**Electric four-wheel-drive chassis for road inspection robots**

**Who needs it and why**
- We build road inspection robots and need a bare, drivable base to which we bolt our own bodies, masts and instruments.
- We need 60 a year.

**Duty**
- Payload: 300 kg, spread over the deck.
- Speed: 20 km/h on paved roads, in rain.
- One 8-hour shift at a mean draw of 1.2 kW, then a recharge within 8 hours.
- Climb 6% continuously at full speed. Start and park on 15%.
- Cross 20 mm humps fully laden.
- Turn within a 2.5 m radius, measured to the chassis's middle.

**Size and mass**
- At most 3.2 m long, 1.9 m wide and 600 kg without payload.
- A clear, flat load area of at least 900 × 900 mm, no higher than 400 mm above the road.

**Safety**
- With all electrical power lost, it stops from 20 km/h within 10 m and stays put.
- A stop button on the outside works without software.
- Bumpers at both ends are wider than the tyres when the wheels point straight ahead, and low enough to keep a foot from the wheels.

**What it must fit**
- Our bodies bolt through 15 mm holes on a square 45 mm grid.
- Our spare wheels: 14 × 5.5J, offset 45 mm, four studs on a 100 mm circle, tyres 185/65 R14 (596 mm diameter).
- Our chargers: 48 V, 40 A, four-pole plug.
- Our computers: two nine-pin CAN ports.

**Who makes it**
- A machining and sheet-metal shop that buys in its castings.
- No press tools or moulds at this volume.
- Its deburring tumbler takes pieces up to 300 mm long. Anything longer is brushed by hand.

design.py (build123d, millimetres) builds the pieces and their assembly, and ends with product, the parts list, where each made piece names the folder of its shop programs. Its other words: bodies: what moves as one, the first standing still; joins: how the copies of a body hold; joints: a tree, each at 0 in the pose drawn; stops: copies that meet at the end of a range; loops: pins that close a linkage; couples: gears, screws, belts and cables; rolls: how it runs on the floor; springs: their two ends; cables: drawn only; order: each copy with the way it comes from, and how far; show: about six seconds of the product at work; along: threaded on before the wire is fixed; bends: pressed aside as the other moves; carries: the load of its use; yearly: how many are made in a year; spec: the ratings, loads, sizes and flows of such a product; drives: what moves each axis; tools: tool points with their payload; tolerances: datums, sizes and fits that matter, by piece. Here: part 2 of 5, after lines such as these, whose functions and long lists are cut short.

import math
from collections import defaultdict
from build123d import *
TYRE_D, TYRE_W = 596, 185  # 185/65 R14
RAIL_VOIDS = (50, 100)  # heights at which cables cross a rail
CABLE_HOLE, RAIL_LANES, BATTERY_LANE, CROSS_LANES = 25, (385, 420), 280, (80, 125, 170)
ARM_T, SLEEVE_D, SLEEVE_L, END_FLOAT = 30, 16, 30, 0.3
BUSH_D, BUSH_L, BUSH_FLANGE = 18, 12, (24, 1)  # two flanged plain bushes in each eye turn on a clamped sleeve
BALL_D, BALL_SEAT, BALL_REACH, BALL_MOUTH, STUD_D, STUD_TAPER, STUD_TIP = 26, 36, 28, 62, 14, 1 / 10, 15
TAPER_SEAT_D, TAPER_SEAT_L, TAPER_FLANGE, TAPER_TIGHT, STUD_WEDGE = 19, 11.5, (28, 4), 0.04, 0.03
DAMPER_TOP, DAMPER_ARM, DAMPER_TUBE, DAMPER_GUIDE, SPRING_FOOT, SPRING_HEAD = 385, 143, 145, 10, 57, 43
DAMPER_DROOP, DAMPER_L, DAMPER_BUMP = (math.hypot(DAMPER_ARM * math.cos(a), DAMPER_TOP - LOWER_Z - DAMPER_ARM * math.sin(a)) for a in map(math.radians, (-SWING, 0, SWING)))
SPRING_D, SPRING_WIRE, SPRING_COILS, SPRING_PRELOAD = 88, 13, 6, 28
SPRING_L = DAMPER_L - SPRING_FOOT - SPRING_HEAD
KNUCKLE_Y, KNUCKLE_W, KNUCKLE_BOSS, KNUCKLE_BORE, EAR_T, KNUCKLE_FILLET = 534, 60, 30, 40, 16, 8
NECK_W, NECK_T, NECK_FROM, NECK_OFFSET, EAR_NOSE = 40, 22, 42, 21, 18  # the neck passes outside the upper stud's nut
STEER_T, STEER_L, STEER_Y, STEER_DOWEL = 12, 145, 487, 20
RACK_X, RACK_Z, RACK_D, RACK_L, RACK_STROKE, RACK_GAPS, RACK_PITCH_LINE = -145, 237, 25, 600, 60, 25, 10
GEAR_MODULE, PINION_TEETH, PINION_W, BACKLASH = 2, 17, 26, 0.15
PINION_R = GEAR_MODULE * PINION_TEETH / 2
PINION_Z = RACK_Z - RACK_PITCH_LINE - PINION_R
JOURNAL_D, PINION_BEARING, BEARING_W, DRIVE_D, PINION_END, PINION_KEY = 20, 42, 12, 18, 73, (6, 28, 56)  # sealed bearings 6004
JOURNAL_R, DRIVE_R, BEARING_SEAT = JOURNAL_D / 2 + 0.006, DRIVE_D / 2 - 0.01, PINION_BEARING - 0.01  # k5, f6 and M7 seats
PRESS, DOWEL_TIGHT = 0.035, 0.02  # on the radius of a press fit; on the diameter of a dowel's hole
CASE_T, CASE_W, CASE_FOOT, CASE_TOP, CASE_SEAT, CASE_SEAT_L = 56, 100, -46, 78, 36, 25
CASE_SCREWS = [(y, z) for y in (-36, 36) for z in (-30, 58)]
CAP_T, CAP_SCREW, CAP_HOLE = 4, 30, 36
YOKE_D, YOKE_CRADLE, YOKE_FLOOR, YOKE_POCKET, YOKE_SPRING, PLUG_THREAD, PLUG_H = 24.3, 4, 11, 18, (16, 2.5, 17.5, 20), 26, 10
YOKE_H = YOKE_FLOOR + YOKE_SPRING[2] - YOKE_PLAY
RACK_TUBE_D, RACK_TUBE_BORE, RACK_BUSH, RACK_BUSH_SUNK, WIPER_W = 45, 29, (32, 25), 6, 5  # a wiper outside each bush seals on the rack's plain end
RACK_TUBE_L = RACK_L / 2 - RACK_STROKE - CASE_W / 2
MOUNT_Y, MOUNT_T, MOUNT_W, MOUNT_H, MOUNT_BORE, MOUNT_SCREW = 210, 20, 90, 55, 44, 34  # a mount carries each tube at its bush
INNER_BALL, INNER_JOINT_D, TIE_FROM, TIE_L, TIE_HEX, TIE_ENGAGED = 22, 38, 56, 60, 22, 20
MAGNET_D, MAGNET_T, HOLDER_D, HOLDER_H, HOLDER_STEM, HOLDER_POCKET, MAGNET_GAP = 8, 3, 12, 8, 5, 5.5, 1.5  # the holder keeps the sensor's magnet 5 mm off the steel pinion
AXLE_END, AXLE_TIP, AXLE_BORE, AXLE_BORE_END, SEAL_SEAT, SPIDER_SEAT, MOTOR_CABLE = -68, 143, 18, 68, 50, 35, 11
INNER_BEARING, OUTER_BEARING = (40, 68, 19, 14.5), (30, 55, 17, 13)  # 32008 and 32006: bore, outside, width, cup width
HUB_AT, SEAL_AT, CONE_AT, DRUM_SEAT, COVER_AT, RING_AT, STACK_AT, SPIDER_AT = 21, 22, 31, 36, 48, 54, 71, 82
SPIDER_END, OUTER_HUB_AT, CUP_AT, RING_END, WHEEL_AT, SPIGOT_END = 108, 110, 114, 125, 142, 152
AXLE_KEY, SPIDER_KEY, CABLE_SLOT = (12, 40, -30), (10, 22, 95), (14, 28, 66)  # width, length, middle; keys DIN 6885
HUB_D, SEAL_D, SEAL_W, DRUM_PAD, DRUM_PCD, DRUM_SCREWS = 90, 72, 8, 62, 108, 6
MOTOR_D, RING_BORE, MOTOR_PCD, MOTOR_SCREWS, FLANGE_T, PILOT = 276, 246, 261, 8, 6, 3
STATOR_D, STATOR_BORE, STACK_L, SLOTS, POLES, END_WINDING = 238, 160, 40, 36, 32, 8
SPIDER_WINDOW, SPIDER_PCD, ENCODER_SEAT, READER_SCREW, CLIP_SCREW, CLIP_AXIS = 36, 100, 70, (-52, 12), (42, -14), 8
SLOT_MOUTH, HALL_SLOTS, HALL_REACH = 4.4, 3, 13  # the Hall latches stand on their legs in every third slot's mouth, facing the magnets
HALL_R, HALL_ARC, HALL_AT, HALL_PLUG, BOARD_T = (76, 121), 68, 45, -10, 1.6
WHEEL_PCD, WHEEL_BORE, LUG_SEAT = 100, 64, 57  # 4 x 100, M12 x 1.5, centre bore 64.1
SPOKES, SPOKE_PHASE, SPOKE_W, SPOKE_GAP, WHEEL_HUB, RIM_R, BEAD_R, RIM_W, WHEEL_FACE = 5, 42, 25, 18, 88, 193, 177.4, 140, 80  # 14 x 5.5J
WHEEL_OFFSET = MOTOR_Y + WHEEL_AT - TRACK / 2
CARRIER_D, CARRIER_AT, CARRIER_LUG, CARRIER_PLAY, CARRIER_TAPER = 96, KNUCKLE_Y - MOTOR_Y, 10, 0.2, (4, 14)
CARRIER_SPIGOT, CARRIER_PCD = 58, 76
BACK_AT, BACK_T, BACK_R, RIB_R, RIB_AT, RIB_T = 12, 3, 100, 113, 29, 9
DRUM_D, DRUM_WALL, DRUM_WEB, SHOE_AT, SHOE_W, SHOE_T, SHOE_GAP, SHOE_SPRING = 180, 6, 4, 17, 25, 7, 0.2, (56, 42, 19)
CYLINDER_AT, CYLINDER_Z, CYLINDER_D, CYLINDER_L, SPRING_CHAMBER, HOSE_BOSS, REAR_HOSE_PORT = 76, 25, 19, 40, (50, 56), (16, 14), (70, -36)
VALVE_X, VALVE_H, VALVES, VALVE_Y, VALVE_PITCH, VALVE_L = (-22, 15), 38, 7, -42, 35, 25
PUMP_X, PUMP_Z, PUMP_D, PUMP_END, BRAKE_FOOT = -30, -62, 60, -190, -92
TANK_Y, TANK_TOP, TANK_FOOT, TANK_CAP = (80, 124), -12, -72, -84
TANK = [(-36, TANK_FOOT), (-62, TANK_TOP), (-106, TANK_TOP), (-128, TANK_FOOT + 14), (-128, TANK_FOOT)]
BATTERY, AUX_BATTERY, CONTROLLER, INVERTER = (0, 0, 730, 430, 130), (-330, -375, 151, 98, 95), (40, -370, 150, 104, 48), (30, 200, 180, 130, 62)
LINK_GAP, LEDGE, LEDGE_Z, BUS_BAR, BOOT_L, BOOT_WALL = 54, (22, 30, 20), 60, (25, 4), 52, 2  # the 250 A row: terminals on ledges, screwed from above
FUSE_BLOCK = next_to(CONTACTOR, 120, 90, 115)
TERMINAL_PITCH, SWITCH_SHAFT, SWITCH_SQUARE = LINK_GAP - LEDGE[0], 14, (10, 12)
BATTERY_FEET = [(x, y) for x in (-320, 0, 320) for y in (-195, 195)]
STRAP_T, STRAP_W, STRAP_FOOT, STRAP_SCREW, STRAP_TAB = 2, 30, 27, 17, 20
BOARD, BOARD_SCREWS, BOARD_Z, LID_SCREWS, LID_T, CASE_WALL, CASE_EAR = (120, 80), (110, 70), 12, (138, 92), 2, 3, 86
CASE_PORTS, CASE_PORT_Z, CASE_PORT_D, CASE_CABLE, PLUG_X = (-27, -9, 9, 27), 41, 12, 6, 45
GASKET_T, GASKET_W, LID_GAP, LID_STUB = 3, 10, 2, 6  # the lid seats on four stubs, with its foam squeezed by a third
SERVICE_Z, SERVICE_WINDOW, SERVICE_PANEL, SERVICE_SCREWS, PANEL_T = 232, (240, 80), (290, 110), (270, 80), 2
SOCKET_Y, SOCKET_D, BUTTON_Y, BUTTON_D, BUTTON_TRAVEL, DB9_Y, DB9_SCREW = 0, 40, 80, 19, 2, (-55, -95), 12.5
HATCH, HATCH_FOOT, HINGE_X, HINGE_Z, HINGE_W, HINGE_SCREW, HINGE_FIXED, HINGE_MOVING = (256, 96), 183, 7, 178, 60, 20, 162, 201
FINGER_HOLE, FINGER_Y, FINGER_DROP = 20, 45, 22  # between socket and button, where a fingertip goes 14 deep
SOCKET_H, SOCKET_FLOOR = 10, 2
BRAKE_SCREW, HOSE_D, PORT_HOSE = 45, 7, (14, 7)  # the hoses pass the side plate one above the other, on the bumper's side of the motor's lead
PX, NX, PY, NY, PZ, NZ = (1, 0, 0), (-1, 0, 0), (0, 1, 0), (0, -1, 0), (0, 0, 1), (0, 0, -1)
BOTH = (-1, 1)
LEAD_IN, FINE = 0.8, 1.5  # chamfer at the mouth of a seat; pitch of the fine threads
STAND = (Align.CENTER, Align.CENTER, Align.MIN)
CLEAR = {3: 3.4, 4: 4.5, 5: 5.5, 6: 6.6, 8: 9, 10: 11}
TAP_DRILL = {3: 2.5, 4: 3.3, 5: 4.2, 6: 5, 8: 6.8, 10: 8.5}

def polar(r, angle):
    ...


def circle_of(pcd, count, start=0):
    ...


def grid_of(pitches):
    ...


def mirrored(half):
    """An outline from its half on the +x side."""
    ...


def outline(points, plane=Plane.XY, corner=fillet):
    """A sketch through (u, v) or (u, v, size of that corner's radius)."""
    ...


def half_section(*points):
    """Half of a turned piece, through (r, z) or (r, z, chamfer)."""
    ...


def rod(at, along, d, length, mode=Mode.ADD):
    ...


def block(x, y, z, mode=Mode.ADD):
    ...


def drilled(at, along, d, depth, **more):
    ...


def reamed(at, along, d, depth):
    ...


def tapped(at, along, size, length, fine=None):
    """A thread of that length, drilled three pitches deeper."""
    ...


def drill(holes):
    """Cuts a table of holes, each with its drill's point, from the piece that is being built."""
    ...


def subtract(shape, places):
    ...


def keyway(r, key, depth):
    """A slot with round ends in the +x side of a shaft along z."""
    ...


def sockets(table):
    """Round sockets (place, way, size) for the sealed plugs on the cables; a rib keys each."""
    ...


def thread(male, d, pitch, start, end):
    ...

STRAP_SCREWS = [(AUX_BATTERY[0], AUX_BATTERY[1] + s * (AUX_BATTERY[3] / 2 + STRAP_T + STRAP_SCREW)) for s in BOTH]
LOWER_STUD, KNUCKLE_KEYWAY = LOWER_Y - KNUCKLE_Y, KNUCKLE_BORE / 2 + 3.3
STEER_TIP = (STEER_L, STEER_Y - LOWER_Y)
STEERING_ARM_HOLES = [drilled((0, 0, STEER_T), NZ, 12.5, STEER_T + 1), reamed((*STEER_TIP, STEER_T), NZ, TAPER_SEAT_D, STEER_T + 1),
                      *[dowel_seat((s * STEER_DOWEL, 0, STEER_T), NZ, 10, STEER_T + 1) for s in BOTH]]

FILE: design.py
def make_steering_arm():
    x, y, root, eye = *STEER_TIP, KNUCKLE_W / 2, EAR_NOSE
    with BuildPart() as part:
        extrude(outline([(-root - 2, -15, 5), (root + 10, -15, 20), (x - 6, y - eye, 16), (x + eye, y - eye, 16), (x + eye, y + 12, 16), (root + 28, eye, 30), (-root - 2, eye, 5)]), STEER_T)
        drill(STEERING_ARM_HOLES)
    return part.part


def taper_r(z):
    """Of a ball stud's shank, so far into the ear."""
    return (STUD_D - (z + TAPER_FLANGE[1]) * STUD_TAPER) / 2


def taper_seat_section():
    r, flange, t = (TAPER_SEAT_D + TAPER_TIGHT) / 2, TAPER_FLANGE[0] / 2, TAPER_FLANGE[1]
    return half_section((taper_r(-t), -t), (flange, -t, 0.5), (flange, 0), (r, 0), (r, TAPER_SEAT_L, LEAD_IN), (taper_r(TAPER_SEAT_L), TAPER_SEAT_L))


def make_taper_seat():  # a steel socket for a ball stud's 1:10 taper; its flange lies on the ear at z = 0
    with BuildPart() as part:
        revolve(taper_seat_section(), axis=Axis.Z)
    return part.part


def sleeve(outside, inside, length):
    with BuildPart() as part:
        Cylinder(outside / 2, length, align=STAND)
        Hole(inside / 2)
    return part.part


def make_road_spring():
    return sleeve(SPRING_D, SPRING_D - 2 * SPRING_WIRE, SPRING_L)


# ---------------------------------------------------------------- steering gear

TIE_ROD_HOLES = [tapped((0, 0, z), along, 14, length, FINE) for z, along, length in ((0, PZ, TIE_ENGAGED + 3), (TIE_L, NZ, 33))]
RACK_HOLES = [tapped((s * RACK_L / 2, 0, 0), (-s, 0, 0), 14, 22, 1.5) for s in BOTH]
RACK_CHROME = 0.025
RACK_GROUND = RACK_D - 0.1 - 2 * RACK_CHROME  # the bushes close by 0.04 when they are pressed in, which leaves 0.06 of play over the chrome
PRESSURE_ANGLE = math.radians(20)


def make_tie_rod():
    """Locked to the inner ball rod, it screws along the rod end to set the toe."""
    with BuildPart() as part:
        with BuildSketch():
            RegularPolygon(TIE_HEX / 2, 6, major_radius=False)
        extrude(amount=TIE_L)
        drill(TIE_ROD_HOLES)
    return part.part


def make_rack():
    m, slope = GEAR_MODULE, math.tan(PRESSURE_ANGLE)
    gap = math.pi * m / 4 + BACKLASH / 4
    with BuildPart() as part:
        Cylinder(RACK_GROUND / 2, RACK_L, rotation=(0, 90, 0))
        block((-math.pi * m * RACK_GAPS / 2, math.pi * m * RACK_GAPS / 2), (-RACK_D, RACK_D), (RACK_PITCH_LINE + m, RACK_D), Mode.SUBTRACT)
        with BuildSketch(Plane.XZ):
            with Locations((0, RACK_PITCH_LINE)), GridLocations(math.pi * m, 0, RACK_GAPS, 1):
                Polygon(*mirrored([(gap - 1.25 * m * slope, -1.25 * m), (gap + m * slope, m)]), align=None)
        extrude(amount=RACK_D, both=True, mode=Mode.SUBTRACT)
        drill(RACK_HOLES)
    return part.part


def pinion_teeth():
    """Involute teeth, the first on +x."""
    base, root, tip = PINION_R * math.cos(PRESSURE_ANGLE), PINION_R - 1.25 * GEAR_MODULE, PINION_R + GEAR_MODULE
    involute = lambda a: math.tan(a) - a
    half = lambda r: math.degrees((math.pi * GEAR_MODULE - BACKLASH) / (4 * PINION_R) + involute(PRESSURE_ANGLE) - involute(math.acos(min(base / r, 1))))
    radii = [base + (tip - base) * k / 4 for k in range(5)]
    with BuildSketch() as teeth:
        with BuildLine():
            for k in range(PINION_TEETH):
                a, b = 360 * k / PINION_TEETH, 360 * (k + 1) / PINION_TEETH
                for s in BOTH:
                    Line(polar(root, a + s * half(base)), polar(base, a + s * half(base)))
                    Spline(*[polar(r, a + s * half(r)) for r in radii])
                ThreePointArc(polar(tip, a - half(tip)), polar(tip, a), polar(tip, a + half(tip)))
                ThreePointArc(polar(root, a + half(base)), polar(root, (a + b) / 2), polar(root, b - half(base)))
        make_face()
    return teeth.sketch


PINION_SHOULDER = CASE_T / 2 - BEARING_W
PINION_SECTION = [(0, -CASE_T / 2), (JOURNAL_R, -CASE_T / 2, 0.8), (JOURNAL_R, -PINION_SHOULDER), (12.5, -PINION_SHOULDER), (12.5, -PINION_W / 2),
                  (PINION_R + GEAR_MODULE, -PINION_W / 2), (PINION_R + GEAR_MODULE, PINION_W / 2), (12.5, PINION_W / 2), (12.5, PINION_SHOULDER), (JOURNAL_R, PINION_SHOULDER),
                  (JOURNAL_R, CASE_T / 2, 0.5), (DRIVE_R, CASE_T / 2), (DRIVE_R, PINION_END, 1), (0, PINION_END)]
PINION_KEYWAY = 3.5


def make_pinion():
    with BuildPart() as part:
        revolve(half_section(*PINION_SECTION), axis=Axis.Z)
        Cylinder(PINION_R + 2 * GEAR_MODULE, PINION_W, mode=Mode.SUBTRACT)
        extrude(pinion_teeth(), PINION_W / 2, both=True)
        extrude(keyway(DRIVE_D / 2, PINION_KEY, PINION_KEYWAY), 5, mode=Mode.SUBTRACT)
        rod((0, 0, -CASE_T / 2), PZ, MAGNET_D + 0.1, HOLDER_POCKET, Mode.SUBTRACT)
    return part.part


def holder_section():
    r, pocket, floor = HOLDER_D / 2, (MAGNET_D + 0.1) / 2, HOLDER_H - MAGNET_T
    return half_section((0, -HOLDER_STEM), (MAGNET_D / 2, -HOLDER_STEM, 0.5), (MAGNET_D / 2, 0), (r, 0), (r, HOLDER_H, 0.5), (pocket, HOLDER_H), (pocket, floor), (0, floor))


def make_magnet_holder():
    with BuildPart() as part:
        revolve(holder_section(), axis=Axis.Z)
    return part.part


RACK_ABOVE = RACK_Z - PINION_Z
GEAR_CASE_HOLES = [*[drilled((CASE_T / 2, y, z), NX, CLEAR[8], CASE_T + 1) for y, z in CASE_SCREWS], *[tapped((CASE_T / 2, s * CAP_SCREW, -8), NX, 5, 12) for s in BOTH],
                   drilled((0, 0, CASE_TOP), NZ, PLUG_THREAD - 1.5, CASE_TOP - RACK_ABOVE, tap=PLUG_THREAD, tap_depth=PLUG_H + 3, pitch=1.5)]


def make_gear_case():
    """From the pinion's axis, which lies along x; the rack runs above it along y."""
    with BuildPart() as part:
        block((-CASE_T / 2, CASE_T / 2), (-CASE_W / 2, CASE_W / 2), (CASE_FOOT, CASE_TOP))
        rod((-CASE_T / 2, 0, 0), PX, BEARING_SEAT, CASE_T, Mode.SUBTRACT)
        rod((0, -CASE_W / 2, RACK_ABOVE), PY, CASE_SEAT, CASE_W, Mode.SUBTRACT)
        chamfer(part.edges().filter_by(GeomType.CIRCLE).filter_by(lambda e: e.is_closed), LEAD_IN)
        drill(GEAR_CASE_HOLES)
    return part.part


MOUNT_SEAT_R, MOUNT_SEAT_AT, RACK_BUSH_AT = MOUNT_BORE / 2 - 0.03, MOUNT_Y - CASE_W / 2 - 2, RACK_TUBE_L - RACK_BUSH_SUNK - RACK_BUSH[1]


def rack_tube_section():
    bore, seat, end, r, bush = RACK_TUBE_BORE / 2, CASE_SEAT / 2 + PRESS, RACK_TUBE_L, MOUNT_SEAT_R, RACK_BUSH[0] / 2
    return half_section((bore, -CASE_SEAT_L), (seat, -CASE_SEAT_L, 1), (seat, 0), (RACK_TUBE_D / 2, 0), (RACK_TUBE_D / 2, MOUNT_SEAT_AT), (r, MOUNT_SEAT_AT), (r, end, 1),
                        (bush, end, 0.5), (bush, RACK_BUSH_AT), (bore, RACK_BUSH_AT))


MOUNT_FACE = MOUNT_H - CASE_T / 2
RACK_MOUNT_HOLES = [drilled((MOUNT_FACE, s * MOUNT_SCREW, MOUNT_T / 2), NX, CLEAR[8], MOUNT_H + 1) for s in BOTH]


def make_rack_mount():
    """From the rack's axis, which lies along z; its -x face stands on the rack plate."""
    with BuildPart() as part:
        block((-CASE_T / 2, MOUNT_FACE), (-MOUNT_W / 2, MOUNT_W / 2), (0, MOUNT_T))
        Hole(MOUNT_BORE / 2)
        chamfer(part.edges().filter_by(GeomType.CIRCLE), LEAD_IN)
        drill(RACK_MOUNT_HOLES)
    return part.part


def make_rack_tube():
    with BuildPart() as part:
        revolve(rack_tube_section(), axis=Axis.Z)
    return part.part


def yoke_section():
    r = YOKE_POCKET / 2
    return half_section((0, -YOKE_CRADLE), (YOKE_D / 2, -YOKE_CRADLE, 0.5), (YOKE_D / 2, YOKE_H, 0.5), (r, YOKE_H), (r, YOKE_FLOOR), (0, YOKE_FLOOR))


def make_yoke():
    """From the rack's back, which slides along y in its cradle."""
    with BuildPart() as part:
        revolve(yoke_section(), axis=Axis.Z)
        rod((0, -YOKE_D, -RACK_D / 2), PY, RACK_D, 2 * YOKE_D, Mode.SUBTRACT)
    return part.part


def make_yoke_spring():
    return sleeve(YOKE_SPRING[0], YOKE_SPRING[0] - 2 * YOKE_SPRING[1], YOKE_SPRING[2])


def make_bearing_cap():
    with BuildPart() as part:
        with BuildSketch():
            RectangleRounded(2 * CAP_SCREW + 18, PINION_BEARING + 2, 12)
            Circle(CAP_HOLE / 2, mode=Mode.SUBTRACT)
            with Locations((-CAP_SCREW, -8), (CAP_SCREW, -8)):
                Circle(CLEAR[5] / 2, mode=Mode.SUBTRACT)
        extrude(amount=CAP_T)
    return part.part


# ---------------------------------------------------------------- hub motor, along z from the axle's shoulder

AXLE_NUT, BEARING_NUT, RELIEF_W, RELIEF_DEPTH = (35, 52, 11), (25, 38, 10.5), 3, 1.15  # thread (1.5 pitch), outside, thickness
AXLE_THREAD_END, BEARING_THREAD_AT = CARRIER_AT - KNUCKLE_BOSS - 0.5, CUP_AT + OUTER_BEARING[2] + 1.5
CUP_BACK = CONE_AT + INNER_BEARING[2]


def axle_section():
    a, b, knuckle, inner, outer = AXLE_NUT[0] / 2, BEARING_NUT[0] / 2, KNUCKLE_BORE / 2 - 0.02, INNER_BEARING[0] / 2 - 0.01, OUTER_BEARING[0] / 2 - 0.01
    z0, z1, spider, waist = AXLE_THREAD_END, BEARING_THREAD_AT, SPIDER_SEAT / 2 + PRESS, INNER_BEARING[0] / 2 - 0.5
    return half_section((0, AXLE_END), (a, AXLE_END, 1.2), (a, z0), (a - RELIEF_DEPTH, z0), (a - RELIEF_DEPTH, z0 + RELIEF_W), (knuckle, z0 + RELIEF_W, 1), (knuckle, 0),
                        (SEAL_SEAT / 2, 0, 0.5), (SEAL_SEAT / 2, CONE_AT, 1.5), (inner, CONE_AT), (inner, CUP_BACK + 1), (waist, CUP_BACK + 3), (waist, SPIDER_AT),
                        (spider, SPIDER_AT), (spider, SPIDER_END, 1), (outer, SPIDER_END), (outer, z1 - RELIEF_W, 1), (b - RELIEF_DEPTH, z1 - RELIEF_W), (b - RELIEF_DEPTH, z1),
                        (b, z1), (b, AXLE_TIP, 1.2), (0, AXLE_TIP))


AXLE_HOLE = drilled((0, 0, AXLE_END), PZ, AXLE_BORE, AXLE_BORE_END - AXLE_END - 4)
AXLE_SLOTS = [("knuckle's keyway", KNUCKLE_BORE, AXLE_KEY, 5), ("cable's slot", KNUCKLE_BORE, CABLE_SLOT, 16), ("spider's keyway", SPIDER_SEAT, SPIDER_KEY, 5)]


def make_axle():
    with BuildPart() as part:
        revolve(axle_section(), axis=Axis.Z)
        drill([AXLE_HOLE])
        for _, d, slot, depth in AXLE_SLOTS:
            extrude(keyway(d / 2, slot, depth), depth + 1, mode=Mode.SUBTRACT)
    return part.part


CARRIER_BOLTS = circle_of(CARRIER_PCD, 4, 45)
BRAKE_CARRIER_HOLES = [tapped((x, y, BACK_AT), NZ, 8, 20) for x, y in CARRIER_BOLTS]
CARRIER_FROM, CARRIER_TO, CARRIER_RECESS, CARRIER_FORK = CARRIER_AT - CARRIER_LUG, BACK_AT + BACK_T, SEAL_SEAT + 1, KNUCKLE_W + CARRIER_PLAY


def carrier_section():
    bore, r, spigot, recess, (rise, length) = KNUCKLE_BORE / 2, CARRIER_D / 2, CARRIER_SPIGOT / 2 - 0.05, CARRIER_RECESS / 2, CARRIER_TAPER
    return half_section((bore, CARRIER_FROM), (r - rise, CARRIER_FROM), (r, CARRIER_FROM + length), (r, BACK_AT, 0.5), (spigot, BACK_AT), (spigot, CARRIER_TO, LEAD_IN),
                        (recess, CARRIER_TO, 0.5), (recess, 0), (bore, 0, LEAD_IN))


def make_brake_carrier():
    """Clamped between the axle's shoulder and the knuckle; its two lugs straddle the knuckle and take the brake's torque."""
    with BuildPart() as part:
        revolve(carrier_section(), axis=Axis.Z)
        block((-CARRIER_FORK / 2, CARRIER_FORK / 2), (-CARRIER_D, CARRIER_D), (CARRIER_FROM, CARRIER_AT), Mode.SUBTRACT)
        chamfer(part.edges().filter_by(Axis.Y).group_by(Axis.Z)[0], LEAD_IN)
        block((0, KNUCKLE_KEYWAY), (-AXLE_KEY[0] / 2, AXLE_KEY[0] / 2), (CARRIER_AT, 0), Mode.SUBTRACT)
        drill(BRAKE_CARRIER_HOLES)
    return part.part


SPIDER_WINDOWS = [polar(SPIDER_PCD / 2, s * angle) for s in BOTH for angle in (60, 120)]
SPIDER_HOLES = [*[tapped((READER_SCREW[0], s * READER_SCREW[1], SPIDER_END), NZ, 3, 8) for s in BOTH], tapped((*CLIP_SCREW, SPIDER_AT), PZ, 5, 12)]
SPIDER_KEYWAY = SPIDER_SEAT / 2 + 3.3


def spider_section():
    r, low = STATOR_BORE / 2 - 0.04, STACK_AT - 3
    return half_section((SPIDER_SEAT / 2, SPIDER_AT, LEAD_IN), (r - 8, SPIDER_AT), (r - 8, low, 0.5), (r + 3, low, 0.5), (r + 3, STACK_AT), (r, STACK_AT), (r, SPIDER_END, 1), (SPIDER_SEAT / 2, SPIDER_END))


def make_spider():
    with BuildPart() as part:
        revolve(spider_section(), axis=Axis.Z)
        with Locations(*[(x, y, SPIDER_END) for x, y in SPIDER_WINDOWS]):
            Hole(SPIDER_WINDOW / 2)
        block((0, SPIDER_KEYWAY), (-SPIDER_KEY[0] / 2, SPIDER_KEY[0] / 2), (SPIDER_AT, SPIDER_END), Mode.SUBTRACT)
        drill(SPIDER_HOLES)
    return part.part


MOTOR_BOLTS, DRUM_BOLTS, WHEEL_BOLTS = circle_of(MOTOR_PCD, MOTOR_SCREWS), circle_of(DRUM_PCD, DRUM_SCREWS, 180 / DRUM_SCREWS), circle_of(WHEEL_PCD, 4)
COVER_END = RING_END + FLANGE_T
ROTOR_RING_HOLES = [tapped((x, y, z), along, 5, 12) for x, y in MOTOR_BOLTS for z, along in ((RING_AT, PZ), (RING_END, NZ))]
INNER_COVER_HOLES = [*[drilled((x, y, COVER_AT), PZ, CLEAR[5], FLANGE_T + 1, countersink=11.3) for x, y in MOTOR_BOLTS],
                     *[drilled((x, y, DRUM_SEAT), PZ, TAP_DRILL[8], 17, tap=8, tap_depth=14) for x, y in DRUM_BOLTS],
                     *[tapped((x, y, COVER_AT), PZ, 6, FLANGE_T + 2) for x, y in circle_of(MOTOR_PCD, 4, 180 / MOTOR_SCREWS)]]  # for jacking screws
OUTER_COVER_HOLES = [*[drilled((x, y, COVER_END), NZ, CLEAR[5], FLANGE_T + 1, countersink=11.3) for x, y in MOTOR_BOLTS],
                     *[reamed((x, y, WHEEL_AT), NZ, 12.5, WHEEL_AT - RING_END + PILOT + 1) for x, y in WHEEL_BOLTS]]
PILOT_R, WHEEL_PAD = RING_BORE / 2 - 0.03, 70


def rotor_ring_section():
    return half_section((RING_BORE / 2, RING_AT, LEAD_IN), (MOTOR_D / 2, RING_AT, 0.5), (MOTOR_D / 2, RING_END, 0.5), (RING_BORE / 2, RING_END, LEAD_IN))


def make_rotor_ring():
    with BuildPart() as part:
        revolve(rotor_ring_section(), axis=Axis.Z)
        drill(ROTOR_RING_HOLES)
    return part.part


def ribs(face, start, end, height, count):
    """Cast ribs on a cover's face, which fall toward the rim."""
    with BuildPart() as rib:
        with BuildSketch(Plane.XY.offset(face - 1)), Locations(((start + end) / 2, 0)):
            SlotOverall(end - start, 8)
        extrude(amount=height + 1, taper=5)
        revolve(half_section((start - 1, face + height), (end + 1, face + 2.5), (end + 1, face + height + 1), (start - 1, face + height + 1)), axis=Axis.Z, mode=Mode.SUBTRACT)
        block((start - 3, end + 3), (-7, 7), (face - 1, face))
        fillet(rib.faces().filter_by(Plane.XY).sort_by(Axis.Z)[1].inner_wires()[0].edges(), 2)
    with BuildPart() as part:
        with PolarLocations(0, count, 180 / count):
            add(rib.part)
    return part.part


def inner_cover_section():
    cup, seat = INNER_BEARING[1] / 2 - PRESS, DRUM_SEAT
    return half_section((SEAL_D / 2, HUB_AT, LEAD_IN), (HUB_D / 2, HUB_AT, 2), (HUB_D / 2, seat), (DRUM_PAD, seat, 1), (DRUM_PAD, COVER_AT), (MOTOR_D / 2, COVER_AT, 0.5),
                        (MOTOR_D / 2, RING_AT), (PILOT_R, RING_AT), (PILOT_R, RING_AT + PILOT), (cup - 5, RING_AT + PILOT), (cup - 5, CUP_BACK), (cup, CUP_BACK),
                        (cup, SEAL_AT + SEAL_W, LEAD_IN), (SEAL_D / 2, SEAL_AT + SEAL_W))


def make_inner_cover():
    """Smooth inside, where it turns past the stator's leads."""
    with BuildPart() as part:
        revolve(inner_cover_section(), axis=Axis.Z)
        drill(INNER_COVER_HOLES)
    return part.part


def outer_cover_section():
    cup, spigot, face = OUTER_BEARING[1] / 2 - PRESS, WHEEL_BORE / 2, RING_END - PILOT
    return half_section((cup, SPIGOT_END, LEAD_IN), (spigot, SPIGOT_END, 1), (spigot, WHEEL_AT), (WHEEL_PAD, WHEEL_AT), (WHEEL_PAD + 4, COVER_END, 2), (MOTOR_D / 2, COVER_END),
                        (MOTOR_D / 2, RING_END), (PILOT_R, RING_END), (PILOT_R, face, 0.5), (ENCODER_SEAT / 2 - 0.04, face), (ENCODER_SEAT / 2 - 0.04, OUTER_HUB_AT, 0.5),
                        (cup - 4, OUTER_HUB_AT), (cup - 4, CUP_AT), (cup, CUP_AT))


def outer_cover_ribs():
    return ribs(COVER_END, WHEEL_PAD - 6, 118, 9, MOTOR_SCREWS)


def make_outer_cover():
    with BuildPart() as part:
        revolve(outer_cover_section(), axis=Axis.Z)
        add(outer_cover_ribs())
        drill(OUTER_COVER_HOLES)
    return part.part


def make_hall_board():
    with BuildPart() as part:
        revolve(half_section((HALL_R[0], 0), (HALL_R[1], 0), (HALL_R[1], BOARD_T), (HALL_R[0], BOARD_T)).rotate(Axis.Z, -HALL_ARC / 2), axis=Axis.Z, revolution_arc=HALL_ARC)
    return part.part


# ---------------------------------------------------------------- made electrics


def make_controller_board():
    with BuildPart() as part:
        with BuildSketch():
            Rectangle(*BOARD)
            with Locations(*grid_of(BOARD_SCREWS)):
                Circle(1.6, mode=Mode.SUBTRACT)
        extrude(amount=BOARD_T)
    return part.part


def port_outline(width):
    """A cable's port, open to the case's rim so that the plug needn't pass it."""
    with BuildSketch() as port:
        Circle(width / 2)
        Rectangle(width, CONTROLLER[4] - CASE_PORT_Z, align=(Align.CENTER, Align.MIN))
    return port.sketch


def make_controller_case():
    length, width, height = CONTROLLER[2:]
    with BuildPart() as part:
        with BuildSketch():
            RectangleRounded(length, width, 6)
        extrude(amount=height)
        with BuildSketch():
            RectangleRounded(2 * CASE_EAR + 20, 24, 8)
            with GridLocations(2 * CASE_EAR, 0, 2, 1):
                Circle(CLEAR[6] / 2, mode=Mode.SUBTRACT)
        extrude(amount=4)
        with BuildSketch(Plane.XY.offset(CASE_WALL)):
            RectangleRounded(length - 2 * CASE_WALL, width - 2 * CASE_WALL, 3)
            with Locations(*grid_of(LID_SCREWS)):
                Circle(5, mode=Mode.SUBTRACT)
        extrude(amount=height, mode=Mode.SUBTRACT)
        with Locations(*grid_of(BOARD_SCREWS)):
            Cylinder(4, BOARD_Z, align=STAND)
        with Locations(*grid_of(LID_SCREWS)):
            Cylinder(LID_STUB / 2, height + LID_GAP, align=STAND)
        with BuildSketch(Plane.YZ):
            with Locations(*[(y, CASE_PORT_Z) for y in CASE_PORTS]):
                add(port_outline(CASE_PORT_D))
        extrude(amount=length / 2, both=True, mode=Mode.SUBTRACT)
        drill([drilled((x, y, z), NZ, 2.3, 9) for screws, z in ((BOARD_SCREWS, BOARD_Z), (LID_SCREWS, height + LID_GAP)) for x, y in grid_of(screws)])
    return part.part


def make_controller_gasket():
    length, width = CONTROLLER[2:4]
    with BuildPart() as part:
        with BuildSketch():
            RectangleRounded(length, width, 6)
            RectangleRounded(length - 2 * GASKET_W, width - 2 * GASKET_W, 6, mode=Mode.SUBTRACT)
            with Locations(*grid_of(LID_SCREWS)):
                Circle(LID_STUB / 2, mode=Mode.SUBTRACT)
        extrude(amount=GASKET_T)
    return part.part


def make_controller_lid():
    with BuildPart() as part:
        with BuildSketch():
            RectangleRounded(*CONTROLLER[2:4], 6)
            with Locations(*grid_of(LID_SCREWS)):
                Circle(CLEAR[3] / 2, mode=Mode.SUBTRACT)
        extrude(amount=LID_T)
    return part.part


STRAP_INSIDE = AUX_BATTERY[2] / 2 + 0.2, AUX_BATTERY[3] / 2 + 0.2, AUX_BATTERY[4]


def make_battery_strap():
    x, y, z, t = *STRAP_INSIDE, STRAP_T
    with BuildPart() as part:
        extrude(outline(mirrored([(y, z, t), (y, 0, 2 * t), (y + t + STRAP_FOOT, 0), (y + t + STRAP_FOOT, t), (y + t, t, t), (y + t, z + t, 2 * t)]), Plane.YZ), STRAP_W / 2, both=True)
        extrude(outline(mirrored([(x, z, t), (x, z - STRAP_TAB), (x + t, z - STRAP_TAB), (x + t, z + t, 2 * t)]), Plane.XZ), STRAP_W / 2, both=True)
        drill([drilled((0, v - AUX_BATTERY[1], t), NZ, CLEAR[6], t + 1) for _, v in STRAP_SCREWS])
    return part.part


def make_bus_bar():
    with BuildPart() as part:
        with BuildSketch():
            RectangleRounded(TERMINAL_PITCH + LEDGE[0] - 4, BUS_BAR[0], 3)
            with GridLocations(TERMINAL_PITCH, 0, 2, 1):
                Circle(CLEAR[8] / 2, mode=Mode.SUBTRACT)
        extrude(amount=BUS_BAR[1])
    return part.part

def make_service_panel():
    with BuildPart() as part:
        with BuildSketch():
            RectangleRounded(*SERVICE_PANEL, 5)
            with Locations(*grid_of(SERVICE_SCREWS)):
                Circle(CLEAR[5] / 2, mode=Mode.SUBTRACT)
            for y, d in ((SOCKET_Y, SOCKET_D), (BUTTON_Y, BUTTON_D)):
                with Locations((y, 0)):
                    Circle(d / 2 + 0.2, mode=Mode.SUBTRACT)
            with Locations(*[(y, 0) for y in DB9_Y]):
                RectangleRounded(11, 18.5, 2, mode=Mode.SUBTRACT)  # DB9 cut-out
                with GridLocations(0, 2 * DB9_SCREW, 1, 2):
                    Circle(1.6, mode=Mode.SUBTRACT)
        extrude(amount=PANEL_T)
    return part.part


def make_hatch():
    with BuildPart() as part:
        with BuildSketch():
            RectangleRounded(*HATCH, 6, align=(Align.CENTER, Align.MIN))
            with Locations(*[(s * HINGE_SCREW, HINGE_MOVING - HATCH_FOOT) for s in BOTH]):
                Circle(CLEAR[4] / 2, mode=Mode.SUBTRACT)
            with Locations((FINGER_Y, HATCH[1] - FINGER_DROP)):
                Circle(FINGER_HOLE / 2, mode=Mode.SUBTRACT)
        extrude(amount=PANEL_T)
    return part.part


# ---------------------------------------------------------------- bought: wheel and brake


def make_tyre():
    side, bead, r = TYRE_W / 2, RIM_W / 2, TYRE_D / 2
    half = [(BEAD_R, bead - 16), (BEAD_R, bead), (RIM_R, bead), (RIM_R, side - 9), (RIM_R + 22, side, 40), (r - 32, side, 80), (r - 1, side - 5, 16)]
    inside = [(r - 14, side - 14, 20), (RIM_R + 22, side - 8, 20), (RIM_R + 6, bead - 12)]
    flip = lambda points: [(p[0], -p[1], *p[2:]) for p in points[::-1]]
    with BuildPart() as part:
        revolve(outline([*half, (r, 30), (r, -30), *flip(half), *flip(inside), *inside], Plane.XZ), axis=Axis.Z)
    return part.part


def make_wheel():
    """Five forked spokes; z = 0 is the middle of the rim."""
    bead, face, lip = RIM_W / 2, WHEEL_FACE, BEAD_R - 5
    with BuildPart() as part:
        revolve(half_section((RIM_R, -face, 2), (RIM_R, -bead), (BEAD_R, -bead), (BEAD_R, -48), (172, -42), (168, -5), (158, 5), (158, 38), (BEAD_R, 50), (BEAD_R, bead), (RIM_R, bead),
                             (RIM_R, face, 2), (RIM_R - 11, face), (lip, bead), (lip - 1, 54), (153, 42), (153, 2), (163, -8), (167, -44), (lip, -52), (lip, -bead - 2), (RIM_R - 10, -face)), axis=Axis.Z)
        with BuildSketch(Plane.XY.offset(face)) as spokes:
            Circle(WHEEL_HUB)
            with PolarLocations(RIM_R / 2, SPOKES, SPOKE_PHASE):
                Rectangle(RIM_R, 2 * SPOKE_W + SPOKE_GAP)
            fillet(spokes.vertices().filter_by(lambda v: abs(math.hypot(v.X, v.Y) - WHEEL_HUB) < 1), 14)
            with PolarLocations(WHEEL_HUB + 12 + RIM_R / 2, SPOKES, SPOKE_PHASE):
                SlotOverall(RIM_R, SPOKE_GAP, mode=Mode.SUBTRACT)
            Circle(RIM_R - 9, mode=Mode.INTERSECT)
        extrude(amount=bead - face)
        with BuildSketch(Plane.XY.offset(bead)):
            add(spokes.sketch_local)
            Circle(lip + 2, mode=Mode.INTERSECT)
        extrude(amount=-10)
        revolve(half_section((0, WHEEL_OFFSET), (WHEEL_PAD, WHEEL_OFFSET), (WHEEL_HUB - 2, bead - 10), (0, bead - 10)), axis=Axis.Z)
        revolve(half_section((0, WHEEL_OFFSET), (WHEEL_BORE / 2 + 1.05, WHEEL_OFFSET), (WHEEL_BORE / 2 + 0.05, WHEEL_OFFSET + 1), (WHEEL_BORE / 2 + 0.05, bead - 2), (23, bead - 2), (23, face), (0, face)),
                axis=Axis.Z, mode=Mode.SUBTRACT)
        with BuildPart(mode=Mode.PRIVATE) as lug:
            revolve(half_section((0, WHEEL_OFFSET), (7, WHEEL_OFFSET), (7, LUG_SEAT - 5.2), (10, LUG_SEAT), (14, LUG_SEAT), (14, face), (0, face)), axis=Axis.Z)
        subtract(lug.part, WHEEL_BOLTS)
    return part.part


def turned(*points):
    with BuildPart() as part:
        revolve(half_section(*points), axis=Axis.Z)
    return part.part


def make_centre_cap():
    """Six fingers snap behind the wheel's face."""
    catch = RIM_W / 2 - 2 - WHEEL_FACE
    with BuildPart() as part:
        revolve(half_section((21.5, catch - 3), (22.6, catch - 3), (23.5, catch), (22.9, catch), (22.9, 0), (25, 0), (25, 2, 1.5), (13, 2), (12, 1.3), (11, 2), (0, 2), (0, 0), (21.5, 0)), axis=Axis.Z)
        with Locations((0, 0, catch - 3)), PolarLocations(22, 6):
            Box(8, 12, 3 - catch, align=STAND, mode=Mode.SUBTRACT)
    return part.part


def make_wheel_stud():  # its knurl, 12.8 over the crests, is drawn at its mean size
    knurl, head = 6.25 + PRESS, 12.5  # 125 MPa under the head, at 110 N m on the nut
    return turned((0, -4), (head, -4, 1), (head, 0), (knurl, 0), (knurl, 18), (6, 19), (6, 48, 1), (0, 48))


def make_wheel_nut():
    with BuildPart() as part:
        revolve(half_section((6, -5.2), (7, -5.2), (10, 0), (9, 0), (9, 21, 3), (0, 21), (0, 19), (6, 19)), axis=Axis.Z)
        with BuildSketch():
            RegularPolygon(9.5, 6, major_radius=False)
            Circle(6, mode=Mode.SUBTRACT)
        with Locations((0, 0, 0.5)):
            add(extrude(amount=14, mode=Mode.PRIVATE))
    return part.part


def make_brake_drum():
    """Its hat sits on the inner cover's pad; a rib stiffens its wall."""
    bore, r, out, hat, face, back = HUB_D / 2 + 0.05, DRUM_D / 2, DRUM_D / 2 + DRUM_WALL, DRUM_PAD + 0.5, DRUM_SEAT - DRUM_WEB, COVER_AT - 1
    with BuildPart() as part:
        revolve(outline([(bore, face), (hat + DRUM_WEB, face, 2), (hat + DRUM_WEB, back - DRUM_WEB), (r, back - DRUM_WEB), (r, SHOE_AT, 1), (out, SHOE_AT, 2), (out, RIB_AT), (RIB_R, RIB_AT, 5),
                         (RIB_R, RIB_AT + RIB_T, 2), (out, RIB_AT + RIB_T, 3), (out, back, 2), (hat, back), (hat, DRUM_SEAT), (bore, DRUM_SEAT, 1.5)], Plane.XZ), axis=Axis.Z)
        drill([drilled((x, y, face), PZ, CLEAR[8], DRUM_WEB + 1) for x, y in DRUM_BOLTS])
    return part.part


STEADY_PINS, SHOE_WEB = circle_of(2 * CYLINDER_AT, 4, 45), 4


def back_plate(parking):
    """A pressed dish whose skirt shields the drum's mouth, with the wheel cylinder on +x and the shoes' anchor opposite."""
    bore, inside, lip, t = CARRIER_SPIGOT / 2, BACK_AT + BACK_T, RIB_AT - 1.5, BACK_T
    with BuildPart() as part:
        revolve(outline([(bore, BACK_AT), (BACK_R, BACK_AT, 2 * t), (BACK_R, lip), (BACK_R - t, lip), (BACK_R - t, inside, t), (bore, inside)], Plane.XZ), axis=Axis.Z)
        rod((CYLINDER_AT, -CYLINDER_L / 2, CYLINDER_Z), PY, CYLINDER_D, CYLINDER_L)
        for s in BOTH:
            block((s * CYLINDER_AT - 7, s * CYLINDER_AT + 7), (-CYLINDER_L / 2, CYLINDER_L / 2), (inside, CYLINDER_Z + 4))
        for x, y in STEADY_PINS:  # each holds a shoe's web between a post and a spring cup
            rod((x, y, BACK_AT - t), PZ, 10, CYLINDER_Z - SHOE_WEB / 2 - BACK_AT + t)
            rod((x, y, CYLINDER_Z - SHOE_WEB / 2), PZ, 4, SHOE_WEB)
            rod((x, y, CYLINDER_Z + SHOE_WEB / 2), PZ, 11, 4)
        rod((*(REAR_HOSE_PORT if parking else (CYLINDER_AT, 0)), BACK_AT), NZ, *HOSE_BOSS)
        if parking:
            rod((CYLINDER_AT, 0, BACK_AT), NZ, *SPRING_CHAMBER)  # disc springs drive a wedge between the shoes, and oil holds it back
        drill([drilled((x, y, BACK_AT), PZ, CLEAR[8], t + 1) for x, y in CARRIER_BOLTS])
    return part.part


def make_front_back_plate():
    return back_plate(False)


def make_rear_back_plate():
    return back_plate(True)


def make_brake_shoes():  # the return springs are drawn without coils, and the adjuster is left out
    """Two shoes, whose springs pull their webs against the wheel cylinder and the anchor."""
    r, arc, (x, y, z) = DRUM_D / 2 - SHOE_GAP, 120, SHOE_SPRING
    with BuildPart() as part:
        lining = half_section((r - SHOE_T, SHOE_AT), (r, SHOE_AT), (r, SHOE_AT + SHOE_W, 1), (r - SHOE_T, SHOE_AT + SHOE_W))
        revolve(lining.rotate(Axis.Z, 90 - arc / 2), axis=Axis.Z, revolution_arc=arc)
        with BuildSketch(Plane.XY.offset(CYLINDER_Z)):
            Circle(r - SHOE_T + 1)
            Circle(DRUM_PAD + 2, mode=Mode.SUBTRACT)
            with Locations((0, CYLINDER_L / 2)):
                Rectangle(DRUM_D, r, align=(Align.CENTER, Align.MIN), mode=Mode.INTERSECT)
            with Locations(*STEADY_PINS):
                Circle(2.4, mode=Mode.SUBTRACT)
        extrude(amount=SHOE_WEB / 2, both=True)
        mirror(about=Plane.XZ)
        for s in BOTH:
            rod((s * x, -y - 3, z), PY, 6, 2 * y + 6)
            for k in BOTH:
                rod((s * x, k * y, z), PZ, 3, CYLINDER_Z - z)
    return part.part


BRAKE_UNIT_TAPS = [tapped((0, s * BRAKE_SCREW, 0), NZ, 8, 14) for s in BOTH]
BRAKE_SOCKETS = {"supply": ((-45, PUMP_END, -11), NY, 14), "bus in": ((-25, PUMP_END, -11), NY, 14), "bus out": ((6, -100, -VALVE_H), NZ, 14)}


def make_brake_unit():
    """Valve block, controller and cylinder of the electric master cylinder; it hangs under a top bar at z = 0."""
    face, back = VALVE_X
    with BuildPart() as part:
        block(VALVE_X, (PUMP_END, TANK_Y[0]), (-VALVE_H, 0))
        block((-55, back), (PUMP_END, PUMP_END + 25), (-22, 0))
        extrude(outline([(face, -VALVE_H / 2), (face, TANK_FOOT), (-80, TANK_FOOT), (-80, BRAKE_FOOT, 4), (0, BRAKE_FOOT, 10), (back, -VALVE_H), (back, -VALVE_H / 2)], Plane.XZ.offset(-TANK_Y[1])),
                TANK_Y[1] - TANK_Y[0])
        with BuildSketch(Plane.YZ.offset(face)):
            with Locations((VALVE_Y, -VALVE_H / 2)), GridLocations(VALVE_PITCH, 0, VALVES, 1):
                RegularPolygon(12, 6, major_radius=False)
        extrude(amount=-5)
        with Locations(Plane((face, VALVE_Y, -VALVE_H / 2), x_dir=PY, z_dir=NX)), GridLocations(VALVE_PITCH, 0, VALVES, 1):
            Cylinder(10, VALVE_L, align=STAND)  # screw-in valves and pressure sensors
        fillet(part.edges().filter_by(lambda e: e.is_closed).group_by(Axis.X)[0], 6)
        sockets(BRAKE_SOCKETS)
        drill(BRAKE_UNIT_TAPS)
    return part.part


def make_brake_motor():
    """Motor and ball screw in line, under the valves."""
    r, length = PUMP_D / 2, TANK_Y[0] - PUMP_END
    with BuildPart() as part:
        with Locations(Plane((PUMP_X, TANK_Y[0], PUMP_Z), z_dir=NY)):
            add(turned((0, 0), (r, 0), (r, length / 2 - 2), (r - 2, length / 2), (r, length / 2 + 2), (r, length, 5), (0, length)))
        block(VALVE_X, (PUMP_END, TANK_Y[0]), (-VALVE_H, 0), Mode.SUBTRACT)
    return part.part


def make_brake_reservoir():
    """A wedge that stands on the cylinder."""
    with BuildPart() as part:
        extrude(outline([(*p, 6) for p in TANK], Plane.XZ.offset(-TANK_Y[1])), TANK_Y[1] - TANK_Y[0])
        fillet(part.faces().filter_by(Plane.XZ).edges(), 3)
        rod((TANK_CAP, sum(TANK_Y) / 2, TANK_TOP), PZ, 28, 5)
    return part.part


# ---------------------------------------------------------------- bought: motor parts and bearings


def make_stator_stack():
    with BuildPart() as part:
        with BuildSketch():
            Circle(STATOR_D / 2)
            Circle(STATOR_D / 2 - 3, mode=Mode.SUBTRACT)
            with PolarLocations(STATOR_D / 2, SLOTS, 180 / SLOTS):
                Rectangle(10, SLOT_MOUTH, mode=Mode.SUBTRACT)
            with PolarLocations(STATOR_D / 2 - 16, SLOTS):
                Rectangle(29, 8)
            Circle(STATOR_BORE / 2 + 10)
            Circle(STATOR_BORE / 2, mode=Mode.SUBTRACT)
        extrude(amount=STACK_L)
        chamfer(part.edges().filter_by(GeomType.CIRCLE).filter_by(lambda e: e.is_closed).sort_by(Axis.Z)[0], 0.6)
    return part.part


def make_stator_windings():
    with BuildPart(mode=Mode.PRIVATE) as coil:
        with BuildSketch(Plane.YZ.offset(STATOR_BORE / 2 + 11)):
            with Locations((0, STACK_L / 2)):
                RectangleRounded(15, STACK_L + 2 * END_WINDING, 5)
                Rectangle(8, STACK_L, mode=Mode.SUBTRACT)
        extrude(amount=23)
    with BuildPart() as part:
        with PolarLocations(0, SLOTS):
            add(coil.part)
        r = STATOR_BORE / 2 + 7
        revolve(half_section((r, -5), (r + 6, -5), (r + 6, -1), (r, -1)), axis=Axis.Z)  # phase links
    return part.part


def make_magnet_ring():
    with BuildPart() as part:
        with BuildSketch():
            Circle(RING_BORE / 2 - 0.05)
            Circle(STATOR_D / 2 + 1, mode=Mode.SUBTRACT)
            with PolarLocations(STATOR_D / 2 + 1, POLES):
                Rectangle(4.5, 2, mode=Mode.SUBTRACT)
        extrude(amount=STACK_L)
    return part.part


def bearing_cup(bore, outside, width, cup):
    r = outside / 2
    return turned((r - 6, 0), (r, 0, 1), (r, cup), (r - 6 + cup / 4, cup))


def bearing_cone(bore, outside, width, cup):
    r, race = bore / 2, outside / 2 - 6.04
    return turned((r, 0.5), (race - 3, 0.5), (race - 3, 1.5), (race + 1.5 / 4, 1.5), (race + (cup + 1) / 4, cup + 1), (r + 5.5, cup + 2), (r + 5.5, width), (r, width, 1))


RUBBER_FIT = 0.15  # a rubber-covered rim stands so far over its seat


def make_shaft_seal():
    r, out = SEAL_SEAT / 2, SEAL_D / 2 + RUBBER_FIT
    return turned((r, 0.3), (r + 2, 0), (out, 0, 0.7), (out, SEAL_W, 0.7), (out - 3, SEAL_W), (out - 3, 2.3), (r + 2.4, 2.3), (r + 2.8, SEAL_W - 0.4), (r + 1.8, SEAL_W - 0.4), (r, 5.8), (r + 1.4, 2), (r, 1))


def make_grease_cap():
    r = OUTER_BEARING[1] / 2 + RUBBER_FIT
    return turned((r - 2, -8), (r, -8, 0.7), (r, 0, 0.5), (0, 0), (0, -2), (r - 2, -2))


def lock_nut(size, outside, thick):
    with BuildPart() as part:
        revolve(half_section((size / 2, 0), (outside / 2, 0, 1.5), (outside / 2, thick, 1.5), (size / 2, thick)), axis=Axis.Z)
        with PolarLocations(outside / 2, 4):
            Box(4, 5, thick, align=STAND, mode=Mode.SUBTRACT)
    return part.part


def parallel_key(key, height):
    """DIN 6885 A, standing on x = 0."""
    with BuildPart() as part:
        extrude(keyway(0, (key[0] - 0.02, key[1] - 0.1, 0), 0), height)
    return part.part


def make_cable_clip():
    """In the motor's frame: it holds the lead's end on the spider."""
    x, y, z = *CLIP_SCREW, SPIDER_AT - CLIP_AXIS
    with BuildPart() as part:
        rod((x - 6, 0, z), PX, 2 * CLIP_AXIS - 0.4, 12)
        block((x - 6, x + 6), (y - 6, 0), (SPIDER_AT - 2, SPIDER_AT))
        rod((x - 6, 0, z), PX, MOTOR_CABLE, 12, Mode.SUBTRACT)
        drill([drilled((x, y, SPIDER_AT), NZ, CLEAR[5], 3)])
    return part.part


def make_encoder_reader():
    x, y = READER_SCREW
    with BuildPart() as part:
        block((x - 9, -ENCODER_SEAT / 2 - 6.5), (-y - 5, y + 5), (0, 6))
        drill([drilled((x, s * y, 6), NZ, CLEAR[3], 7) for s in BOTH])
    return part.part


# ---------------------------------------------------------------- bought: suspension and steering


def socket_mouth():
    """The room for a ball and its stud, which leans 32 degrees each way."""
    with BuildPart() as part:
        Sphere(BALL_D / 2 + 0.03)
        revolve(half_section((0, 0), polar(30, 90 - BALL_MOUTH), (0, polar(30, 90 - BALL_MOUTH)[1])), axis=Axis.Z)
    return part.part


def make_ball_housing():
    r = BALL_SEAT / 2 + PRESS
    with BuildPart() as part:
        revolve(half_section((0, -ARM_T / 2 - 4), (r + 3, -ARM_T / 2 - 4, 1), (r + 3, -ARM_T / 2), (r, -ARM_T / 2), (r, 6.5, 1), (0, 6.5)), axis=Axis.Z)
        add(socket_mouth(), mode=Mode.SUBTRACT)
    return part.part


def ball_stud(grip):
    """Its taper wedges in the seat, so it stands still while the nut is tightened."""
    z, first, last = BALL_REACH, -TAPER_FLANGE[1] - 2, TAPER_SEAT_L - 2
    taper = [(taper_r(depth) + STUD_WEDGE / 2, z + depth) for depth in (first, last)]
    with BuildPart() as part:
        Sphere(BALL_D / 2)
        revolve(half_section((0, 0), (6.5, 0), (6.5, z + first - 3), *taper, (6, z + last + 0.5), (6, z + grip + STUD_TIP, 1), (0, z + grip + STUD_TIP)), axis=Axis.Z)
    return part.part


def stud_thread(grip):
    return [thread(True, 12, 1.5, (0, 0, BALL_REACH + TAPER_SEAT_L - 1), (0, 0, BALL_REACH + grip + STUD_TIP))]


def make_stud_nut():
    with BuildPart() as part:
        add(nut(12, 18, 12))
        revolve(half_section((6, 0), (13, 0), (13, 1.8), (9, 3.5), (6, 3.5)), axis=Axis.Z)
    return part.part


def make_pivot_bush():
    """From the underside of its flange."""
    r, out, flange, t = SLEEVE_D / 2, BUSH_D / 2 + PRESS, BUSH_FLANGE[0] / 2, BUSH_FLANGE[1]
    return turned((r, t - BUSH_L), (out, t - BUSH_L, 0.5), (out, 0), (flange, 0), (flange, t), (r, t, 0.3))


def make_pivot_sleeve():
    r = SLEEVE_D / 2 - 0.02
    return turned((6.05, 0), (r, 0, 0.5), (r, SLEEVE_L, 0.5), (6.05, SLEEVE_L))


TIE_SHANK, TIE_THREAD = 76, 36


def make_tie_rod_end():
    with BuildPart() as part:
        revolve(half_section((0, -17), (17, -17, 4), (17, 6.5, 1), (0, 6.5)), axis=Axis.Z)
        rod((10, 0, 0), PX, 12, 12)
        rod((20, 0, 0), PX, 14, TIE_SHANK - 20)
        add(socket_mouth(), mode=Mode.SUBTRACT)
    return part.part


def make_inner_joint():
    """Its back is the rack's end stop: it meets the rack tube round the wiper."""
    r, flats = INNER_JOINT_D / 2, 32
    with BuildPart() as part:
        revolve(half_section((0, -INNER_BALL - 18), (7, -INNER_BALL - 18, 1), (7, -INNER_BALL), (r, -INNER_BALL, 0.5), (r, -12), (flats / 2 - 1.5, 6.5), (0, 6.5)), axis=Axis.Z)
        for s in BOTH:
            block((s * flats / 2, s * r), (-r, r), (4 - INNER_BALL, 6.5), Mode.SUBTRACT)
        add(socket_mouth(), mode=Mode.SUBTRACT)
    return part.part


def make_inner_ball_rod():
    end = TIE_FROM + TIE_ENGAGED
    with BuildPart() as part:
        Sphere(BALL_D / 2)
        revolve(half_section((0, 0), (6.5, 0), (6.5, TIE_FROM - 11), (7, TIE_FROM - 10), (7, end, 1), (0, end)), axis=Axis.Z)
    return part.part


def make_rack_wiper():
    """Its lip points away from the bush."""
    lip, heel, out = RACK_GROUND / 2 - RUBBER_FIT, RACK_D / 2 + 0.7, RACK_BUSH[0] / 2 + RUBBER_FIT
    return turned((heel, 0), (out, 0, 0.6), (out, WIPER_W), (out - 1.4, WIPER_W), (out - 1.8, 2.2), (lip + 1, WIPER_W), (lip, WIPER_W), (lip, WIPER_W - 0.6), (heel, 2))


DAMPER_D, DAMPER_EYE, DAMPER_CAP, BUMP_STOP = 42, 26, 46, (42, 55)
BUMP_AT, CUP_FLOOR, ROD_END = DAMPER_TUBE + DAMPER_L - DAMPER_BUMP, DAMPER_TUBE + BUMP_STOP[1], DAMPER_L - 26


def damper_eye(z):
    rod((-DAMPER_EYE / 2, 0, z), PX, ARM_T, DAMPER_EYE)
    rod((-SLEEVE_L / 2, 0, z), PX, 18, SLEEVE_L)


def make_damper_body():
    """From its eye, along z; the tube is threaded M42 x 1.5 for the spring's seat."""
    top, seat, r = DAMPER_TUBE, SPRING_FOOT, DAMPER_D / 2
    with BuildPart() as part:
        revolve(half_section((0, 0), (9, 0), (9, seat - 18), (r, seat - 9), (r, top - 8), (DAMPER_CAP / 2, top - 6), (DAMPER_CAP / 2, top), (7.05, top), (7.05, top - DAMPER_GUIDE),
                             (17, top - DAMPER_GUIDE), (17, seat - 2), (0, seat - 2)), axis=Axis.Z)
        damper_eye(0)
        rod((-SLEEVE_L / 2, 0, 0), PX, 12.1, SLEEVE_L, Mode.SUBTRACT)
    return part.part


def make_damper_rod():
    """Its piston meets the guide in full droop."""
    piston = DAMPER_TUBE - DAMPER_GUIDE - (DAMPER_DROOP - DAMPER_L)
    return turned((0, piston - 14), (16.95, piston - 14), (16.95, piston), (7, piston), (7, ROD_END, 1), (0, ROD_END))


def make_damper_head():
    """The upper eye and spring cup; its skirt meets the damper's cap once the bump stop is squeezed to half its length."""
    seat, r, pilot, cup = DAMPER_L - SPRING_HEAD, SPRING_D / 2, SPRING_D / 2 - SPRING_WIRE - 0.5, BUMP_STOP[0] / 2 + 0.2
    with BuildPart() as part:
        revolve(half_section((0, ROD_END), (7, ROD_END), (7, CUP_FLOOR), (cup, CUP_FLOOR), (cup, BUMP_AT), (pilot, BUMP_AT, 0.5), (pilot, seat), (r + 1, seat), (r + 1, seat + 6, 3),
                             (12, seat + 8), (12, seat + 19), (9, seat + 23), (9, DAMPER_L), (0, DAMPER_L)), axis=Axis.Z)
        damper_eye(DAMPER_L)
        rod((-SLEEVE_L / 2, 0, DAMPER_L), PX, 12.1, SLEEVE_L, Mode.SUBTRACT)
    return part.part


def make_bump_stop():
    r, length = BUMP_STOP[0] / 2, BUMP_STOP[1]
    waists = [p for z in (12, 26) for p in ((r, z - 3), (r - 2, z), (r, z + 3))]
    return turned((6.8, 0), (r, 0, 2), *waists, (r, length, 1), (6.8, length))


def make_spring_seat():
    r = SPRING_D / 2
    return turned((DAMPER_D / 2, -6), (r - 9, -6), (r, -2), (r, 0), (r - SPRING_WIRE - 0.5, 0), (r - SPRING_WIRE - 0.5, 10, 1), (DAMPER_D / 2, 10))


GEARBOX_T, WORM_OFFSET, WORM_MOTOR_D, WORM_MOTOR_L, WORM_BRAKE_L = 70, 40, 76, 90, 40
DRIVER_Y = CASE_W / 2 + WORM_MOTOR_L + WORM_BRAKE_L
DRIVER_SOCKETS = {name: ((x, DRIVER_Y, 95), NY, d) for name, x, d in (("supply", -67, 16), ("bus in", -49, 14), ("bus out", -31, 14), ("sensor", -14, 11))}
GEAR_MOTOR_TAPS = [tapped((0, y, z), NX, 8, 15) for y, z in CASE_SCREWS]


def make_steering_motor():
    """Worm gearbox, motor, spring-applied brake and driver; from the middle of its output, on its mounting face. It draws off the pinion short of the bulkhead."""
    with BuildPart() as part:
        block((-GEARBOX_T, 0), (-CASE_W / 2, CASE_W / 2), (-50, 75))
        fillet(part.edges().filter_by(Axis.X), 8)
        rod((-WORM_MOTOR_D / 2 - 0.5, CASE_W / 2, WORM_OFFSET), PY, WORM_MOTOR_D, WORM_MOTOR_L)
        rod((-WORM_MOTOR_D / 2 - 0.5, DRIVER_Y, WORM_OFFSET), NY, WORM_MOTOR_D - 4, WORM_BRAKE_L)
        block((-WORM_MOTOR_D - 1, -5), (DRIVER_Y, DRIVER_Y + 50), (WORM_OFFSET - 39, 106))
        sockets(DRIVER_SOCKETS)
        rod((0, 0, 0), NX, 26.1, 3, Mode.SUBTRACT)
        rod((-3, 0, 0), NX, 30.1, GEARBOX_T - 9, Mode.SUBTRACT)
        drill(GEAR_MOTOR_TAPS)
    return part.part


def make_steering_output():
    """The gearbox's hollow shaft, which slides onto the pinion and its key."""
    end = GEARBOX_T - 6.6
    with BuildPart() as part:
        revolve(half_section((DRIVE_D / 2, 0, 0.5), (13, 0), (13, 2.6), (15, 2.6), (15, end), (DRIVE_D / 2, end)), axis=Axis.Z)
        block((0, DRIVE_D / 2 + 2.8), (-PINION_KEY[0] / 2, PINION_KEY[0] / 2), (0, GEARBOX_T), Mode.SUBTRACT)
    return part.part


def make_angle_sensor():
    with BuildPart() as part:
        with BuildSketch():
            RectangleRounded(2 * CAP_SCREW + 14, 40, 12)
        extrude(amount=4)
        rod((0, 0, 1.5 - CAP_T), PZ, CAP_HOLE - 0.4, 16)
        rod((0, 0, -CAP_T), PZ, HOLDER_D + 4, HOLDER_H + MAGNET_GAP, Mode.SUBTRACT)
        drill([drilled((s * CAP_SCREW, -8, 4), NZ, CLEAR[5], 5) for s in BOTH])
    return part.part


def make_yoke_plug():
    with BuildPart() as part:
        revolve(half_section((0, 0), (PLUG_THREAD / 2, 0, 1), (PLUG_THREAD / 2, PLUG_H), (0, PLUG_H)), axis=Axis.Z)
        extrude(hexagon(12, PLUG_H), -6, mode=Mode.SUBTRACT)
    return part.part


# ---------------------------------------------------------------- bought: electrics

BATTERY_TAPS = [*[tapped((x, y, 0), PZ, 8, 14) for x, y in BATTERY_FEET], *[tapped((s * (BATTERY[2] / 4 - 4), 0, BATTERY[4]), NZ, 10, 18) for s in BOTH]]  # feet; lifting eyes
WELL_FROM, WELL_Y, WELL_Z, NOTCH_W = 120, 150, 68, 44
BATTERY_SOCKETS = {name: ((e * 150, s * 180, WELL_Z), PZ, d) for name, e, s, d in (("plus", -1, 1, 26), ("minus", 1, 1, 26), ("data", -1, -1, 14))}
PLUG_AXIS, PLUG_BARREL, MAIN_CABLE = RAIL_VOIDS[1] - WELL_Z - SOCKET_FLOOR, 55, 13
LUG_AXIS, LUG_L, MOTOR_PLUG_L = 8, 39, 45
MINUS_LEDGE = (BATTERY_LANE - FUSE_BLOCK[0], -FUSE_BLOCK[3] / 2, RAIL_VOIDS[1] - LUG_AXIS), NY
